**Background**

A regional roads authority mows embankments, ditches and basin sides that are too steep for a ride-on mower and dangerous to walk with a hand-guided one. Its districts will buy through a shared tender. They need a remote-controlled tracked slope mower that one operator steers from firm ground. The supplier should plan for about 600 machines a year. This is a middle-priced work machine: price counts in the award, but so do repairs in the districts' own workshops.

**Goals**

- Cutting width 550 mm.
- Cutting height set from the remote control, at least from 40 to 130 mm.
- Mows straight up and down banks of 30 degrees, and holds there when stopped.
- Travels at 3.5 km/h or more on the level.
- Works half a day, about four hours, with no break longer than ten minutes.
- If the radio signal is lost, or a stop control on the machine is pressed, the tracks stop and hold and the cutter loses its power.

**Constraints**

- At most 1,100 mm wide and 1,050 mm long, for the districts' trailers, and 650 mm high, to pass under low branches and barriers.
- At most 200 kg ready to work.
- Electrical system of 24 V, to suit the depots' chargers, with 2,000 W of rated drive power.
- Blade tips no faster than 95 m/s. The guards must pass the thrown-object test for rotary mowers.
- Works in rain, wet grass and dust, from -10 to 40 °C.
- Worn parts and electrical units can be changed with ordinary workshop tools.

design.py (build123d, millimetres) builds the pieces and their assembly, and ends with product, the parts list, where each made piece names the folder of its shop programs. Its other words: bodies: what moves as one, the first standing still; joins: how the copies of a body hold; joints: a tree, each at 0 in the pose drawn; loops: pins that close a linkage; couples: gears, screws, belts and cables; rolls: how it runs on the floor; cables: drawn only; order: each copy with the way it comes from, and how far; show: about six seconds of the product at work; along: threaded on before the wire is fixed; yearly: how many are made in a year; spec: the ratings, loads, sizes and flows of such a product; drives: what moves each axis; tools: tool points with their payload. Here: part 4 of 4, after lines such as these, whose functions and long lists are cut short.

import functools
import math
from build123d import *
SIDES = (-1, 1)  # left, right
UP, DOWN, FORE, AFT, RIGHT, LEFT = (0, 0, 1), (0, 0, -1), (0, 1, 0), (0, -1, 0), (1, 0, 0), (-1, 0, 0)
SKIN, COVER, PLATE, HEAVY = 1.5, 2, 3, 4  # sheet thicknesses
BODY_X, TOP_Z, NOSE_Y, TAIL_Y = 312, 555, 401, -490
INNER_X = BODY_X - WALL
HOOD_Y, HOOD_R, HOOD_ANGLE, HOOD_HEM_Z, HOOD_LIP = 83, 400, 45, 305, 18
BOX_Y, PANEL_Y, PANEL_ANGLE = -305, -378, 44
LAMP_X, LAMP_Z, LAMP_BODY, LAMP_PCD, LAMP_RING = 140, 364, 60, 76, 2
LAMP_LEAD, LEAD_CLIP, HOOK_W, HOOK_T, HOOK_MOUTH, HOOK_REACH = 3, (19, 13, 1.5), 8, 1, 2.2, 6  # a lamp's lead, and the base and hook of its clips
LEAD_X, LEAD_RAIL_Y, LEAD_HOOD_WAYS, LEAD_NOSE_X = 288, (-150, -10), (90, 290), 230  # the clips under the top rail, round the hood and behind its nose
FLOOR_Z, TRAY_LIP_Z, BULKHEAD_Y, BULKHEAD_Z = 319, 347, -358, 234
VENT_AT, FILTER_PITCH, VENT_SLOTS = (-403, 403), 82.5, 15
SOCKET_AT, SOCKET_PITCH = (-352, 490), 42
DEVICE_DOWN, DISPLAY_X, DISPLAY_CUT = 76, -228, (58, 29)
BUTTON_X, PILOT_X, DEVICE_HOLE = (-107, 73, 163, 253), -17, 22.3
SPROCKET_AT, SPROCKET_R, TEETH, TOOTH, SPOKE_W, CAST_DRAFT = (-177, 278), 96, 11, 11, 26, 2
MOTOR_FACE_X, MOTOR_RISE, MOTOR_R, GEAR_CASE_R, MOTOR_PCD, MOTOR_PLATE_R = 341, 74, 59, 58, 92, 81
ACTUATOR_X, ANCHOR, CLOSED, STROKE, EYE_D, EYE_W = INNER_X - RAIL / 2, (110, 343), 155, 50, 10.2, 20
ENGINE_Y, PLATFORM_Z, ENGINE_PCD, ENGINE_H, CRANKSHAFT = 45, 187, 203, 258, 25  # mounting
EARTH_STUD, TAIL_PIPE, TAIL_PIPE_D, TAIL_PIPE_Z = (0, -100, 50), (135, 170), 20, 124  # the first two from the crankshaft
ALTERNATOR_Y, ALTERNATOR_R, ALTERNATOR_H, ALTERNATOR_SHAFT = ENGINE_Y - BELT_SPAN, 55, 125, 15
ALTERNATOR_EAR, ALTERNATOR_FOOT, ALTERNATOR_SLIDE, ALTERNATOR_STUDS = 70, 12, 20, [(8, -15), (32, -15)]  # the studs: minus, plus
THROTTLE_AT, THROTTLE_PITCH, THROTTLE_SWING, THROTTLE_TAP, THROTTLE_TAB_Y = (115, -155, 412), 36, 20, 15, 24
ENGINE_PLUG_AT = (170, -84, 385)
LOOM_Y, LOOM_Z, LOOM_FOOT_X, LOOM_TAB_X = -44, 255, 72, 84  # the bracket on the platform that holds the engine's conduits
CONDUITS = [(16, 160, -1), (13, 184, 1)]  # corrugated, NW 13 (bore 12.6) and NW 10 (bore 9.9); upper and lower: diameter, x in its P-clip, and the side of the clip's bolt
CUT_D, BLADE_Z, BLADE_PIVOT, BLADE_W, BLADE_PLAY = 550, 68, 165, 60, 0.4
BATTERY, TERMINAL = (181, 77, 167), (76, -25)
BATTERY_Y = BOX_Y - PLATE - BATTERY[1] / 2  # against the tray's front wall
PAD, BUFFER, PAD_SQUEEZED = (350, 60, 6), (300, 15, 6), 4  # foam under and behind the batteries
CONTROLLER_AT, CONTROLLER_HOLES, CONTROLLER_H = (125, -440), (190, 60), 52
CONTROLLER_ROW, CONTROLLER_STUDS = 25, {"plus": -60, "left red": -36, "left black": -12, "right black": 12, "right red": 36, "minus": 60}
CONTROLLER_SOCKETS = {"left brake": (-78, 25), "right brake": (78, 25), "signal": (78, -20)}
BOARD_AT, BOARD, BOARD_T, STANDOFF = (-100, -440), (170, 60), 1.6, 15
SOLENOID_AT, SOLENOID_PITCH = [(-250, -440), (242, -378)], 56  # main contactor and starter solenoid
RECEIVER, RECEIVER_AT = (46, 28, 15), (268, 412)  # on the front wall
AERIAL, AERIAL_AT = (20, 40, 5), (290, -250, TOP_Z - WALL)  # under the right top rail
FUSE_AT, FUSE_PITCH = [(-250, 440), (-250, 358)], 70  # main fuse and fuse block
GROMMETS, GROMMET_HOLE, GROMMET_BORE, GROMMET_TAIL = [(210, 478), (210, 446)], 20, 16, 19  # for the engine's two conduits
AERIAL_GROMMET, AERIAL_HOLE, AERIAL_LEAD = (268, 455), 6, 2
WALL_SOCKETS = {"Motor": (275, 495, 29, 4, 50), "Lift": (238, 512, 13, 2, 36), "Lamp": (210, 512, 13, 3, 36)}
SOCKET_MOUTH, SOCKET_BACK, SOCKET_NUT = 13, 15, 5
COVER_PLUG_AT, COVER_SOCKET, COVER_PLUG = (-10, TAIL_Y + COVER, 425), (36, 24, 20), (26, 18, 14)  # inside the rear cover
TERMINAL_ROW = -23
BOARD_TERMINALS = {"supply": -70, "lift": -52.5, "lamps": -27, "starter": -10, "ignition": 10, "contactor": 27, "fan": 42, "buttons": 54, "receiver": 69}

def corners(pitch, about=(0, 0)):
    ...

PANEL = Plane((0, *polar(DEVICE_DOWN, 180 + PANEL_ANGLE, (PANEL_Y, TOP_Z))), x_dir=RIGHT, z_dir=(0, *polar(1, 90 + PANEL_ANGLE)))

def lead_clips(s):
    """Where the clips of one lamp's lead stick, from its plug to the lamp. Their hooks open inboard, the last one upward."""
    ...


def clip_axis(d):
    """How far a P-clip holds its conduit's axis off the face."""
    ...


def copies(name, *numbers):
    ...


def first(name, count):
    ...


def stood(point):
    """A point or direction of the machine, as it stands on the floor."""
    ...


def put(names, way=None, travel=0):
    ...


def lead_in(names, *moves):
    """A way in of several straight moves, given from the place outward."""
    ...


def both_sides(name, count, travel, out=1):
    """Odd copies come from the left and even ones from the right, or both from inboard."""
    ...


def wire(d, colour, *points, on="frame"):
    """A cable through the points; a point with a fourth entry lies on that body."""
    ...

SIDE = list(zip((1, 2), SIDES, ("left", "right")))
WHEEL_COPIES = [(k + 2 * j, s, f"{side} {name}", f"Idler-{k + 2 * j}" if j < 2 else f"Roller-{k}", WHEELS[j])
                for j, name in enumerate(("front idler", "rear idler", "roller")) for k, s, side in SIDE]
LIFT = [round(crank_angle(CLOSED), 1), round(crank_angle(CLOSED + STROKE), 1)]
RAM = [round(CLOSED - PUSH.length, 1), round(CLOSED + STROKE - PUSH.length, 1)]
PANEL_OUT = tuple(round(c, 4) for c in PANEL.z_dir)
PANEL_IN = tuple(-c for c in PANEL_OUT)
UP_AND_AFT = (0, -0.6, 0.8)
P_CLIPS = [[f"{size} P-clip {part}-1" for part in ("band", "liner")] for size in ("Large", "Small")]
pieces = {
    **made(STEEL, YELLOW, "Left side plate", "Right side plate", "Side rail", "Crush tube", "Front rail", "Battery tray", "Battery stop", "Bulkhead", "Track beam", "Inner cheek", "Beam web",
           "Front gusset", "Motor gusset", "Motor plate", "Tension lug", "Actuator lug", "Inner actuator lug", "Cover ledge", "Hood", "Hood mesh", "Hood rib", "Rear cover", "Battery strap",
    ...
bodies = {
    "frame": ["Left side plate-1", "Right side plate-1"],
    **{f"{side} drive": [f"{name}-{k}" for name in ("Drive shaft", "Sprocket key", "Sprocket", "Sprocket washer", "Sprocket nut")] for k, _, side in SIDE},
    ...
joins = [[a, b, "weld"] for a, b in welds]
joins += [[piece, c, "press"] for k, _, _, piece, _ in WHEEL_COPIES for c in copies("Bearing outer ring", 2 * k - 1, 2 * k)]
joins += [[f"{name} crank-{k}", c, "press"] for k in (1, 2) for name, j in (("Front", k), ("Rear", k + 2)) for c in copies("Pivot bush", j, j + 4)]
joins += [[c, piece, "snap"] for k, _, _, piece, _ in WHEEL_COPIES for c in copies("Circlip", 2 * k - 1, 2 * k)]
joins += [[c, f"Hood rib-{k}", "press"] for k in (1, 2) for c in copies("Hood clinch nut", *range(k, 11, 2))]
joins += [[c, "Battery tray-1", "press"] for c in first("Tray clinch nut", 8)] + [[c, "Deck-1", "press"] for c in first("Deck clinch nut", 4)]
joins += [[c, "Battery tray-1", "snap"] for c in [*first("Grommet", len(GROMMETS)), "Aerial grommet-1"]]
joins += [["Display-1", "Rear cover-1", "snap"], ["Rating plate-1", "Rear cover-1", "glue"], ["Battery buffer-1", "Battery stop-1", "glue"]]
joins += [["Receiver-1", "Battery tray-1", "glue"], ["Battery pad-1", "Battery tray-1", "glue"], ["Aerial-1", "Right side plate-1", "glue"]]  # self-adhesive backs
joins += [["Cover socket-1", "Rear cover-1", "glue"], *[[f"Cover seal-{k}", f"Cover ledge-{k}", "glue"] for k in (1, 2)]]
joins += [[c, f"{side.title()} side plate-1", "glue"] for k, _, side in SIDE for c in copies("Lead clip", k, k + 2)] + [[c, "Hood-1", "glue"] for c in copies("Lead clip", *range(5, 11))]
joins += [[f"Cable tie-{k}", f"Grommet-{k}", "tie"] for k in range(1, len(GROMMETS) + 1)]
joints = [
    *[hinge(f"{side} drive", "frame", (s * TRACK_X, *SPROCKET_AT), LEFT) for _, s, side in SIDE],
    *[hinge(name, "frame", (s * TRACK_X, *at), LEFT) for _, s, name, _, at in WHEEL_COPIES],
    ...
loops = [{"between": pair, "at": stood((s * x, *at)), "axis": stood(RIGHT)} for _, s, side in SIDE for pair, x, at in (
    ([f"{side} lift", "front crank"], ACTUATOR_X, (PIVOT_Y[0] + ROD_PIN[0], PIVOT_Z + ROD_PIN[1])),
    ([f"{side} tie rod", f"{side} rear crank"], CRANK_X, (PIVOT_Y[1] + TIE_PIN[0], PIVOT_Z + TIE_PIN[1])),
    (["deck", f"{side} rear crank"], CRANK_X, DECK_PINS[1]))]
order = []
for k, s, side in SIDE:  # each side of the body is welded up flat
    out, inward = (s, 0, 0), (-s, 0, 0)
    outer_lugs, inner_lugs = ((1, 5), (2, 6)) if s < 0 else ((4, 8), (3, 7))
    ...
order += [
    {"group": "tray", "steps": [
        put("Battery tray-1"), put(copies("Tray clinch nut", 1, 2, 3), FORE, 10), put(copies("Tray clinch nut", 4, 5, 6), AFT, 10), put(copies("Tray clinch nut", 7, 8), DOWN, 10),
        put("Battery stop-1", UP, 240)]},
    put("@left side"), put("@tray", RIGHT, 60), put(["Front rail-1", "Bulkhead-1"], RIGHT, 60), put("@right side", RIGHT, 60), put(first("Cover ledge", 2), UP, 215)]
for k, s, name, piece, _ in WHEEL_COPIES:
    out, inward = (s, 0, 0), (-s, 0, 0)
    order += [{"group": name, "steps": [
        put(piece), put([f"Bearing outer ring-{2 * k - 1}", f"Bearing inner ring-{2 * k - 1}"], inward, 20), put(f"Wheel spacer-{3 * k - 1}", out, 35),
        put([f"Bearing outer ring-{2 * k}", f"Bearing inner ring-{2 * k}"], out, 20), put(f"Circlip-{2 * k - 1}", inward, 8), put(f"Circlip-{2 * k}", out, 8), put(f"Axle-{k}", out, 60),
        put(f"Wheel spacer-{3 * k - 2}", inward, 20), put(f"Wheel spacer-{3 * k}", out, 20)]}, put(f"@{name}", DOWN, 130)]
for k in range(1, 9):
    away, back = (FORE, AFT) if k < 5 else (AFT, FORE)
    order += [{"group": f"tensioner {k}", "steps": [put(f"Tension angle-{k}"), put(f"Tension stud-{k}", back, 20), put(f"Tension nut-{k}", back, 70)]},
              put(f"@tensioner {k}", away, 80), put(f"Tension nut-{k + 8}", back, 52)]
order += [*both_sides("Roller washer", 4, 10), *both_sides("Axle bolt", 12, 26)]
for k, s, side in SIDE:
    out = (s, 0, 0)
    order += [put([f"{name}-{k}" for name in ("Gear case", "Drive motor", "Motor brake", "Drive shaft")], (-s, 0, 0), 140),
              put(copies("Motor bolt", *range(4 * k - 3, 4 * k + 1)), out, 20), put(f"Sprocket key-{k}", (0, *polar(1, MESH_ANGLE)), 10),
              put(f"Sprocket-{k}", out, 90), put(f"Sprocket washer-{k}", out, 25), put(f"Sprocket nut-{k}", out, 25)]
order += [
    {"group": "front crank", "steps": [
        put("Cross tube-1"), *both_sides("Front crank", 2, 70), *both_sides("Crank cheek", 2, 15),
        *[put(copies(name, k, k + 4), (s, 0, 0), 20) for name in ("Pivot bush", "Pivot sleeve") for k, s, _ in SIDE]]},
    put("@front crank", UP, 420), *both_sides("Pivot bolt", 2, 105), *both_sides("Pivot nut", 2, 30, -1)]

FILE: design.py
for k, s, side in SIDE:
    out, inward = (s, 0, 0), (-s, 0, 0)
    order += [
        {"group": f"{side} tie rod", "steps": [put(f"Tie rod-{k}"), put(f"Clevis lock nut-{k}", FORE, 30), put(f"Clevis lock nut-{k + 2}", AFT, 30),
                                               put(f"Clevis-{k}", FORE, 20), put(f"Clevis-{k + 2}", AFT, 20)]},
        {"group": f"{side} rear crank", "steps": [
            put(f"Rear crank-{k}"), put(copies("Pivot bush", k + 2, k + 6), out, 20), put(copies("Pivot sleeve", k + 2, k + 6), out, 20), put(f"Clevis sleeve-{k + 2}", inward, 15),
            put(f"@{side} tie rod", FORE, 40), put(f"Clevis bolt-{k + 2}", out, 40), put(f"Clevis nut-{k + 2}", inward, 20)]},
        put(f"Clevis sleeve-{k}", inward, 15), lead_in(f"@{side} rear crank", (0, -40, 0), (-s * 130, 0, 0), (0, 0, 420)),
        put(f"Pivot bolt-{k + 2}", out, 105), put(f"Pivot nut-{k + 2}", inward, 30), put(f"Clevis bolt-{k}", out, 95), put(f"Clevis nut-{k}", inward, 20),
        put([f"Actuator housing-{k}", f"Actuator rod-{k}"], (0, -0.3, 1), 60), put([f"Rod sleeve-{k}", f"Anchor sleeve-{k}"], inward, 65),
        put([f"Anchor bolt-{k}", f"Rod bolt-{k}"], out, 75), put([f"Anchor nut-{k}", f"Rod nut-{k}"], inward, 50)]
order += [
    *[{"group": f"deck lug {k}", "steps": [put(f"Deck lug-{k}"), put(f"Deck nut-{k}", LEFT if k % 2 else RIGHT, 10)]} for k in range(1, 5)],
    {"group": "deck", "steps": [
        put("Deck-1"), put(first("Deck clinch nut", 4), DOWN, 10), *[put(f"@deck lug {k}", UP, 10) for k in range(1, 5)], put(first("Deck rib", 2), DOWN, 90),
        *[step for k, way, inward in ((1, AFT, FORE), (2, FORE, AFT)) for step in (
            put(f"Curtain-{k}", inward, 20), put(f"Curtain strip-{k}", inward, 20), put(copies("Curtain bolt", *range(5 * k - 4, 5 * k + 1)), way, 22),
            put(copies("Curtain nut", *range(5 * k - 4, 5 * k + 1)), inward, 12))]]},
    put("@deck", DOWN, 200), *both_sides("Deck bolt", 4, 45, -1),
    {"group": "alternator", "steps": [
        put(["Alternator-1", "Alternator shaft-1"]), put("Alternator key-1", RIGHT, 12), put("Alternator pulley-1", DOWN, 30), put("Pulley washer-1", DOWN, 10), put("Pulley bolt-1", DOWN, 20)]},
    {"group": "power unit", "steps": [
        put("Engine platform-1"), put(first("Platform nut", 6), UP, 45), put("Loom bracket-1", UP, 30),
        put("@alternator", UP, 50), put(first("Alternator bolt", 2), DOWN, 35), put(first("Alternator nut", 2), UP, 130),
        put(["Engine block-1", "Engine shroud-1", "Oil cap-1", "Silencer-1", "Air cleaner-1", "Crankshaft-1"], UP, 90), put(first("Engine bolt", 3), DOWN, 25),
        put("Crankshaft key-1", RIGHT, 12), put("Engine pulley-1", DOWN, 80),
        # the engine's loom is wired and clipped on the bench, each clip's nut held while its bolt is turned; its free ends go through the grommets later
        put(first("P-clip bolt", 2), FORE, 20), *[put(clip, AFT, 20) for clip in P_CLIPS], put(first("P-clip nut", 2), AFT, 25),
        {"put": ["Belt-1"], "in_place": "wound"}]},  # an endless belt, laid over the pulleys with the alternator slid in
    put("@power unit", UP, 460), put(first("Platform bolt", 6), DOWN, 90),
    {"group": "cutter", "steps": [
        put("Blade carrier-1"), put("Cutter hub-1", UP, 10), put(first("Carrier bolt", 2), DOWN, 22), put(first("Blade", 2), DOWN, 10),
        put(first("Blade bolt", 2), DOWN, 35), put(first("Blade nut", 2), UP, 20)]},
    put("@cutter", DOWN, 130), put("Cutter bolt-1", DOWN, 50),
    {"group": "alternator cover", "steps": [
        put("Alternator cover-1"), put("Throttle bracket-1", UP, 10), put(["Throttle-1", "Throttle lever-1"], RIGHT, 40), put(first("Throttle bolt", 2), LEFT, 18)]},
    put("@alternator cover", UP, 420), put(first("Alternator cover bolt", 4), UP, 420),
    {"put": first("Track", 2), "in_place": "wound"},  # endless tracks, levered on from the side with both idlers slid in
    put([c for name in WALL_SOCKETS for c in first(f"{name} socket", 2)], FORE, 20), put(first("Small socket nut", 4), AFT, 20),
    *[lead_in(f"Motor socket nut-{k}", (0, -25, 0), (-s * 20, 0, 0), (0, 0, 90)) for k, s, _ in SIDE],
    put([c for name in WALL_SOCKETS for c in first(f"{name} plug", 2)], FORE, 15), put("Engine plug-1", UP, 180), put("Aerial grommet-1", FORE, 12),
    put(first("Grommet", len(GROMMETS)), FORE, 22), put("Air filter-1", LEFT, 10), put("Charging socket-1", LEFT, 30), put(first("Filter screw", 4) + first("Socket screw", 2), LEFT, 12),
    put(["Fan frame-1", "Fan rotor-1"], LEFT, 20), put(first("Fan screw", 4), RIGHT, 18),
    *[lead_in(f"Fan nut-{k}", (-9, 0, 0), (0, y, z), (-20, 0, 0)) for k, (y, z) in enumerate(corners(20), 1)],
    put(["Motor controller-1", "Main contactor-1", "Starter solenoid-1", *first("Standoff", 6)], UP, 40), put("Relay board-1", UP, 40),
    put(first("Controller screw", 4) + first("Solenoid screw", 4) + first("Board screw", 6), UP, 240), put(first("Tray nut", 8), DOWN, 10),
    put(["Main fuse-1", "Fuse block-1", "Receiver-1"], AFT, 20), put(first("Fuse screw", 4), AFT, 14), lead_in(first("Fuse nut", 4), (0, 12, 0), (110, 0, 0), (0, 0, 220)),
    put(["Aerial-1", *first("Lead clip", 4)], DOWN, 20), {"put": first("Cable tie", len(GROMMETS)), "in_place": "tied"},
    put(["Battery pad-1", "Battery buffer-1"], UP, 240), *[lead_in(c, (0, 0, 30), (0, -10, 0), (0, 0, 210)) for c in first("Battery", 2)],
    put("Battery strap-1", UP, 240), put(first("Strap bolt", 2), UP, 15),
    {"group": "rear cover", "steps": [
        put("Rear cover-1"), put("Rating plate-1", AFT, 10), put(["Display-1", "Pilot lamp-1", "Power button-1", "Stop button-1", *first("Push button", 2)], PANEL_OUT, 45),
        put(first("Panel nut", 5), PANEL_IN, 45), put(["Cover socket-1", "Cover plug-1"], FORE, 10)]},
    put(first("Cover seal", 2), (0, -0.7, 0.7), 20), put("@rear cover", UP, 250), put(copies("Rear cover bolt", 1, 2, 3), AFT, 15), put(copies("Rear cover bolt", 4, 5, 6), FORE, 15),
    *[{"group": f"{side} hood rib", "steps": [put(f"Hood rib-{k}"), put(copies("Hood clinch nut", *range(k, 11, 2)), (-s, 0, 0), 10)]} for k, s, side in SIDE],
    {"group": "hood", "steps": [
        put("Hood-1"), put("Hood mesh-1", (0, -0.3, -1), 40), *[put(f"@{side} hood rib", (0, -0.5, -1), 40) for _, _, side in SIDE],
        put(["Headlamp-1", "Headlamp lens-1"], FORE, 25), put(["Headlamp-2", "Headlamp lens-2"], FORE, 25),
        put(first("Headlamp ring", 2), AFT, 25), put(first("Headlamp screw", 6), AFT, 12),
        put(copies("Lead clip", 5, 6, 7, 8), (0, -0.5, -1), 10), put(copies("Lead clip", 9, 10), AFT, 10)]},
    put("@hood", (0, 1, 1), 200), *both_sides("Hood bolt", 10, 15),
    put(["Transmitter-1", *first("Transmitter stick", 2)], UP_AND_AFT, 150),
]

# Supply rails, and what hangs on them:
#   24 V power: two 12 V 20 Ah batteries in series, through the 125 A slow main fuse; 16 mm2 leads
#     200 A main contactor -> motor controller -> motor socket -> each gear motor (49 A rated, limited to 90 A for seconds; 6 mm2 pair)
#     the controller's two brake sockets -> motor socket -> each spring brake (0.5 A, 2 x 0.5 mm2)
#     main contactor -> starter solenoid -> the engine's starter motor (60 A; 10 mm2 in the upper conduit, with the lead from the engine's earth stud to battery minus)
#   Charging, through the fuse block to the contactor's live stud: the socket (10 A, 2.5 mm2), or the 28 V 60 A alternator (70 A; 10 mm2 in the lower conduit,
#     with the ignition cut), which returns by a 10 mm2 strap from its minus stud to the engine's earth stud.
#     The tracks draw about 15 A on the level and 60 A up a 30 degree bank at full speed, so the batteries give only the peaks.
#   24 V control: fuse block (10 A) -> cover plug -> Power button -> battery meter, pilot lamp and Stop button -> cover plug -> relay board (6 A, fused at 7.5 A; 1.5 mm2)
#     K1, K2 reverse both lift actuators (2 x 1.5 A) and K3 switches the headlamps (0.8 A), by the lift and lamp sockets; K4 starter solenoid (0.5 A);
#     K5 frees the ignition and the flywheel brake, by the engine plug (4 A for a moment while the lift rests, then 0.5 A; 3 x 0.35 mm2); K6 main contactor (0.5 A); the fan (0.1 A) hangs on the rail; the Lighting and Start buttons are inputs of the board
#   5 V: the board's regulator -> its processor and the receiver, whose pulses go to the board and to the controller's signal socket
#   Stop latches, is normally closed and lies in the supply of every coil. Pressed, or with its lead broken or unplugged, all relays drop whatever the processor does:
#     the ignition is earthed, the lift stops, the drives lose their supply, and their brakes and the flywheel's fall in. Only Start, afterwards, sets them again.
#   A lost signal stops the controller by itself; the processor, or its watchdog, drops K5 and K6.
#   No two of the board's plugs are alike. A cable tie round each grommet's tail, and a P-clip at each conduit's other end, take the pull off the terminals.
#   Thin cables have two or more cores, each drawn as one lead
def board_terminal(name):
    return BOARD_AT[0] + BOARD_TERMINALS[name], BOARD_AT[1] + TERMINAL_ROW, FLOOR_Z + STANDOFF + BOARD_T + 10


def controller_terminal(name):
    x, y = CONTROLLER_SOCKETS.get(name) or (CONTROLLER_STUDS[name], CONTROLLER_ROW)
    return CONTROLLER_AT[0] + x, CONTROLLER_AT[1] + y, FLOOR_Z + CONTROLLER_H + (3 if name in CONTROLLER_SOCKETS else 7)


def above(point, dz, dx=0, dy=0):
    return point[0] + dx, point[1] + dy, point[2] + dz


def through_wall(at):
    return (at[0], BOX_Y - 25, at[1]), (at[0], BOX_Y + 20, at[1])


def through_clip(d, x):
    """Down through a P-clip on the deck, to the conduit's end."""
    return [(x, LOOM_Y - HEAVY / 2 - clip_axis(d), LOOM_Z + dz, "deck") for dz in (25, 0, -20)]


def through_hook(clip, s):
    return [tuple((clip * Pos(0, s * e * LEAD_CLIP[1], LEAD_CLIP[2] + LAMP_LEAD / 2)).position) for e in (-1, 0, 1)]


def to_socket(name, s, dx=0, dz=0):
    x, z, *_ = WALL_SOCKETS[name]
    return [(s * (x + dx), BOX_Y - SOCKET_BACK - back, z + dz) for back in (22, 0)]


def from_plug(name, s, dx=0, dz=0):
    x, z, *_, length = WALL_SOCKETS[name]
    return [(s * (x + dx), BOX_Y + length + out, z + dz) for out in (0, 15)]


def behind_panel(x, depth):
    return tuple(PANEL.from_local_coords((x, 0, -depth)))


def on_panel(colour, d, start, end):
    """From one device of the panel, or the cover's socket, to another."""
    return wire(d, colour, start, (0.8 * start[0] + 0.2 * end[0], -412, 452), (0.2 * start[0] + 0.8 * end[0], -412, 452), end)


POSTS = [(s * BATTERY[0] / 2 + e * TERMINAL[0], BATTERY_Y + TERMINAL[1], FLOOR_Z + PAD_SQUEEZED + BATTERY[2] + 8) for s in SIDES for e in SIDES]  # +, -, +, -
FUSE_STUDS = [(FUSE_AT[0][0] + s * 18, BOX_Y - PLATE - 28, FUSE_AT[0][1]) for s in SIDES]
BLOCK_FEED, BLOCK_SOCKET, BLOCK_CONTROL, BLOCK_ALTERNATOR = ((FUSE_AT[1][0] + x, BOX_Y - PLATE - 28, FUSE_AT[1][1]) for x in (-21, -7, 7, 21))
CONTACTOR, SOLENOID = ([(x + s * 13, y, FLOOR_Z + 74) for s in SIDES] for x, y in SOLENOID_AT)
COILS = [(x, y - 20, FLOOR_Z + 50) for x, y in SOLENOID_AT]
MOTOR_TOP = SPROCKET_AT[1] + MOTOR_RISE + MOTOR_R
RECEIVER_PLUG, AERIAL_PLUG = ((RECEIVER_AT[0] + x, BOX_Y - PLATE - RECEIVER[2], RECEIVER_AT[1]) for x in (-16, 14))
COVER_IN, COVER_OUT = ((COVER_PLUG_AT[0] + x, COVER_PLUG_AT[1] + COVER_SOCKET[2] / 2, COVER_PLUG_AT[2]) for x in (-COVER_SOCKET[0] / 2, (COVER_SOCKET[0] + COVER_PLUG[0]) / 2))
LOOM_END = (-110, -450, 392)
LIGHTING, POWER, START, STOP = (behind_panel(x, 37) for x in BUTTON_X)
CLIPPED = [through_clip(d, x) for d, x, _ in CONDUITS]

CONDUIT_ENDS = [run[1:] for run in CLIPPED]  # each lead's way from the clip to the open end
EARTH = (EARTH_STUD[0], ENGINE_Y + EARTH_STUD[1], PLATFORM_Z + EARTH_STUD[2])
ALTERNATOR_MINUS, ALTERNATOR_PLUS = ((x, ALTERNATOR_Y + y, PLATFORM_Z + ALTERNATOR_H + 20) for x, y in ALTERNATOR_STUDS)

cables = [
    wire(8, "black", POSTS[1], above(POSTS[1], 3, -10, 30), (0, BOX_Y - 12, POSTS[1][2] + 3), above(POSTS[2], 3, 10, 30), POSTS[2]),
    wire(8, "red", POSTS[0], above(POSTS[0], 0, -30), (-226, -358, 476), FUSE_STUDS[1]),
    wire(8, "red", FUSE_STUDS[0], above(FUSE_STUDS[0], -26, 0, -12), above(CONTACTOR[0], 2, -3, 50), CONTACTOR[0]),
    wire(8, "red", CONTACTOR[1], (-205, -428, 396), (-160, -412, 404), (10, -411, 404), controller_terminal("plus")),
    wire(8, "black", POSTS[3], above(POSTS[3], 0, 26, -14), (203, -400, 450), above(controller_terminal("minus"), 32, 6), controller_terminal("minus")),
    wire(6, "red", CONTACTOR[1], (-215, -415, 408), (-170, -398, 416), (160, -396, 416), (203, -387, 404), SOLENOID[0]),
    wire(6, "red", SOLENOID[1], (248, -378, 425), (220, -358, 468), through_wall(GROMMETS[0])[0]),
    wire(6, "black", POSTS[3], above(POSTS[3], -2, 26, 12), through_wall(GROMMETS[0])[0]),
    wire(6, "red", CONTACTOR[0], (-282, -410, 384), (-278, -368, 362), BLOCK_FEED),
    wire(6, "red", BLOCK_ALTERNATOR, (-222, -368, 372), (-170, -396, 426), (170, -396, 426), (205, -368, 442), through_wall(GROMMETS[1])[0]),
    wire(4, "red", (-BODY_X + 24, *SOCKET_AT), (-268, -366, 472), (-252, -372, 420), (-256, -358, 372), BLOCK_SOCKET),
    wire(4, "black", (-BODY_X + 24, *SOCKET_AT), (-255, -368, 515), (120, -360, 520), POSTS[3]),
    # the rear cover's devices are wired on the bench to its socket
    on_panel("red", 4, COVER_IN, POWER), on_panel("red", 4, POWER, STOP), on_panel("red", 4, STOP, COVER_IN),
    *[on_panel("red", 3, POWER, end) for end in (behind_panel(PILOT_X, 42), behind_panel(DISPLAY_X, 22))],
    *[on_panel("black", 3, COVER_IN, end) for end in (behind_panel(PILOT_X, 42), behind_panel(DISPLAY_X, 22), LIGHTING, START)],
    # the loom to the cover's plug lies in a loop, 600 long, which lets the cover be lifted clear and unplugged
    wire(8, "black", COVER_OUT, above(COVER_OUT, 0, 40), (190, -476, 436), (220, -458, 416), (190, -452, 392), (40, -450, 392), LOOM_END),
    wire(4, "red", BLOCK_CONTROL, (-240, -372, 362), (-200, -420, 378), (-150, -446, 391), LOOM_END),
    wire(4, "red", LOOM_END, (-150, -456, 388), above(board_terminal("supply"), 22), board_terminal("supply")),
    wire(3, "black", LOOM_END, (-75, -460, 382), above(board_terminal("buttons"), 18), board_terminal("buttons")),
    wire(4, "black", controller_terminal("minus"), (160, -432, 402), (-130, -436, 382), above(board_terminal("supply"), 22, 5), above(board_terminal("supply"), 0, 4)),
    # the aerial's lead leaves the steel box, which would shield it
    wire(AERIAL_LEAD, "black", AERIAL_PLUG, above(AERIAL_PLUG, 12, -4, -18), *through_wall(AERIAL_GROMMET), (298, -262, 470), (299, -256, 520), above(AERIAL_AT, -AERIAL[2], 4, -6)),
    wire(3, "black", RECEIVER_PLUG, above(RECEIVER_PLUG, 0, -6, -20), (228, -392, 424), (160, -440, 410), (10, -462, 384), above(board_terminal("receiver"), 20), board_terminal("receiver")),
    wire(3, "black", RECEIVER_PLUG, above(RECEIVER_PLUG, -3, -10, -20), (222, -400, 412), above(controller_terminal("signal"), 22), controller_terminal("signal")),
    wire(3, "black", board_terminal("contactor"), above(board_terminal("contactor"), 26, -8), (-200, -474, 376), above(COILS[0], 0, 10, -15), COILS[0]),
    wire(3, "black", board_terminal("starter"), above(board_terminal("starter"), 36, 15, -4), (-50, -469, 386), (180, -470, 386), (225, -462, 386), above(COILS[1], 4, 0, -24), COILS[1]),
    wire(3, "black", board_terminal("ignition"), above(board_terminal("ignition"), 62, 20, 20), (180, -425, 436), (208, -365, 448), through_wall(GROMMETS[1])[0]),
    wire(3, "black", board_terminal("fan"), above(board_terminal("fan"), 34, 15, -8), (0, -474, 382), (215, -475, 382), (255, -470, 386), (INNER_X - 22, VENT_AT[0] - 40, VENT_AT[1])),
    # the engine's corrugated conduits are held only in their grommets and P-clips; between them each stands in a free service loop, clear of the drive motor,
    # which flattens as the deck sinks and rises with it
    wire(CONDUITS[0][0], "black", *through_wall(GROMMETS[0]), (212, -225, 488), (213, -145, 501), (205, -74, 486), (184, -28, 428), *CLIPPED[0]),
    wire(CONDUITS[1][0], "black", *through_wall(GROMMETS[1]), (213, -225, 460), (216, -145, 482), (214, -76, 471), (202, -29, 420), *CLIPPED[1]),
    # their leads leave the open ends downward, in a drip loop
    wire(6, "red", *CONDUIT_ENDS[0], (150, -60, 212), (126, -67, 203), (100, -71, 216), (45, -72, 264), (-70, -72, 268), (-108, -30, 268), (-108, ENGINE_Y - 19, 268), on="deck"),
    wire(6, "black", *CONDUIT_ENDS[0], (148, -56, 210), (120, -56, 200), (45, -58, 232), EARTH, on="deck"),
    wire(6, "red", *CONDUIT_ENDS[1], (174, -62, 210), (150, -78, 201), (126, -90, 214), (108, -100, 255), (84, -128, 325), ALTERNATOR_PLUS, on="deck"),
    wire(6, "black", ALTERNATOR_MINUS, (-35, -160, 336), (-72, -118, 300), (-50, -72, 246), EARTH, on="deck"),
    wire(3, "black", *CONDUIT_ENDS[1], (188, -56, 220), (200, -62, 214), (212, -67, 226), (213, -70, 270), (213, -80, 360), (208, -84, 379), above(ENGINE_PLUG_AT, 0, 26), above(ENGINE_PLUG_AT, 0, -20),
         (144, -70, 378), (146, -30, 320), (90, ENGINE_Y - 25, 292), on="deck"),
    wire(5, "black", (THROTTLE_AT[0] + 16, THROTTLE_AT[1] + 45, THROTTLE_AT[2] + 8), (150, -40, 420), (168, 60, 392), (155, 108, 335), (82, 105, 312), on="deck"),  # Bowden cable to the governor
]
for _, s, side in SIDE:
    for colour, j, dx in (("red", 1, -4), ("black", 2, 4)):
        start = controller_terminal(f"{side} {colour}")
        cables += [wire(5, colour, start, above(start, 42 + 8 * j, s * 12, 4), (s * 215, -402, 432 + 8 * j), (s * (262 + dx), -378, 476), *to_socket("Motor", s, dx, -2)),
                   wire(5, colour, *from_plug("Motor", s, dx, -2), (s * (256 + dx), -200, 460), (s * (190 + 8 * j), SPROCKET_AT[0], MOTOR_TOP - 2))]
    brake, hooks = controller_terminal(f"{side} brake"), [through_hook(clip, s) for clip in lead_clips(s)]
    cables += [
        wire(3, "black", brake, above(brake, 66, s * 4), (s * 222, -410, 460), (s * 264, -380, 488), *to_socket("Motor", s, 0, 4)),
        wire(3, "black", *from_plug("Motor", s, 0, 4), (s * 260, -195, 468), (s * 214, -166, 422), (s * 175, SPROCKET_AT[0], MOTOR_TOP)),
        wire(4, "black", board_terminal("lift"), above(board_terminal("lift"), 60, s * 15, 15), (s * 200, -420, 442), (s * 232, -385, 496), *to_socket("Lift", s)),
        wire(4, "black", *from_plug("Lift", s), (s * 260, -210, 502), (s * 280, -160, 432), (s * 285, -50, 402), (s * ACTUATOR_X, 60, 398), (s * ACTUATOR_X, ANCHOR[0] + 11, ANCHOR[1] + 42, f"{side} actuator")),
        wire(3, "black", board_terminal("lamps"), above(board_terminal("lamps"), 66, s * 15, 15), (s * 190, -426, 446), (s * 212, -388, 500), *to_socket("Lamp", s)),
        # each lamp's lead is clipped up, clear of the cranks, and dips under the hood's lip; it slips out of the rail's clips when the hood comes off
        wire(LAMP_LEAD, "black", *from_plug("Lamp", s), (s * 228, -226, 520), (s * 276, -192, 543), *hooks[0], *hooks[1], (s * LEAD_X, HOOD_Y, TOP_Z - HOOD_LIP - 12),
             *hooks[2], (s * LEAD_X, 290, 502), *hooks[3], (s * 284, 392, 412), (s * 270, 396, 376), *hooks[4], (s * 190, 387, LAMP_Z), (s * (LAMP_X + 28), 386, LAMP_Z))]

product = {
    "name": "Radio-controlled tracked slope mower, 550 mm cut",
    "yearly": 600,
    "pieces": pieces,
    "bodies": bodies,
    "joins": joins,
    "joints": joints,
    "loops": loops,
    "couples": [*[{"follows": name, "drive": f"{name.split()[0]} drive", "between": [piece, f"Sprocket-{2 - k % 2}"], "belt": f"Track-{2 - k % 2}"} for k, _, name, piece, _ in WHEEL_COPIES],
                {"follows": "alternator", "drive": "cutter", "between": ["Alternator pulley-1", "Engine pulley-1"], "belt": "Belt-1"}],
    "drives": [*[{"joint": f"{side} drive", "by": [f"Gear case-{k}", f"Drive shaft-{k}"], "rated": 80, "peak": 140, "speed": 600, "brake": True} for k, _, side in SIDE],
               *[{"joint": f"{side} lift", "by": [f"Actuator housing-{k}", f"Actuator rod-{k}"], "rated": 1500, "peak": 1500, "speed": 6, "brake": True} for k, _, side in SIDE],
               {"joint": "cutter", "by": ["Engine block-1", "Crankshaft-1"], "rated": 14, "peak": 14, "speed": 16800}],
    "tools": [{"on": "Blade carrier-1", "at": stood((0, ENGINE_Y, BLADE_Z)), "payload_kg": 0}],  # it carries nothing
    # the idlers run on the tracks, not on the floor, and each sprocket drives its own track
    "rolls": {"along": stood(FORE), "wheels": [[name, piece] for _, _, name, piece, _ in WHEEL_COPIES[:4]], "driven_by": "left front idler"},
    "cables": cables,
    "order": order,
    "show": [{"move": {"left lift": RAM[0] / 2, "throttle": -40, "cutter": 720}, "seconds": 1.2},
             {"move": {"left drive": 360, "right drive": 360, "cutter": 2880}, "seconds": 2, "steady": True},
             {"move": {"left lift": RAM[1], "cutter": 4320}, "seconds": 1.3},
             {"move": {"left drive": 0, "right drive": 0, "left lift": 0, "throttle": 0, "cutter": 5760}, "seconds": 1.6}],
    # rated for 30 degrees straight uphill: nose up it should tip at 46, and at 43 with the deck raised; steeper banks are not released
    "spec": {"size": [920, 970, 555], "grams": 175000,
             "volts": 24, "watts": 2000,
             "work": [{"drive": f"{side} lift", "by": "motor", "out": "front crank", "travel": math.floor(LIFT[1] - LIFT[0]), "rated": 1500}
                      for _, _, side in SIDE]},
}
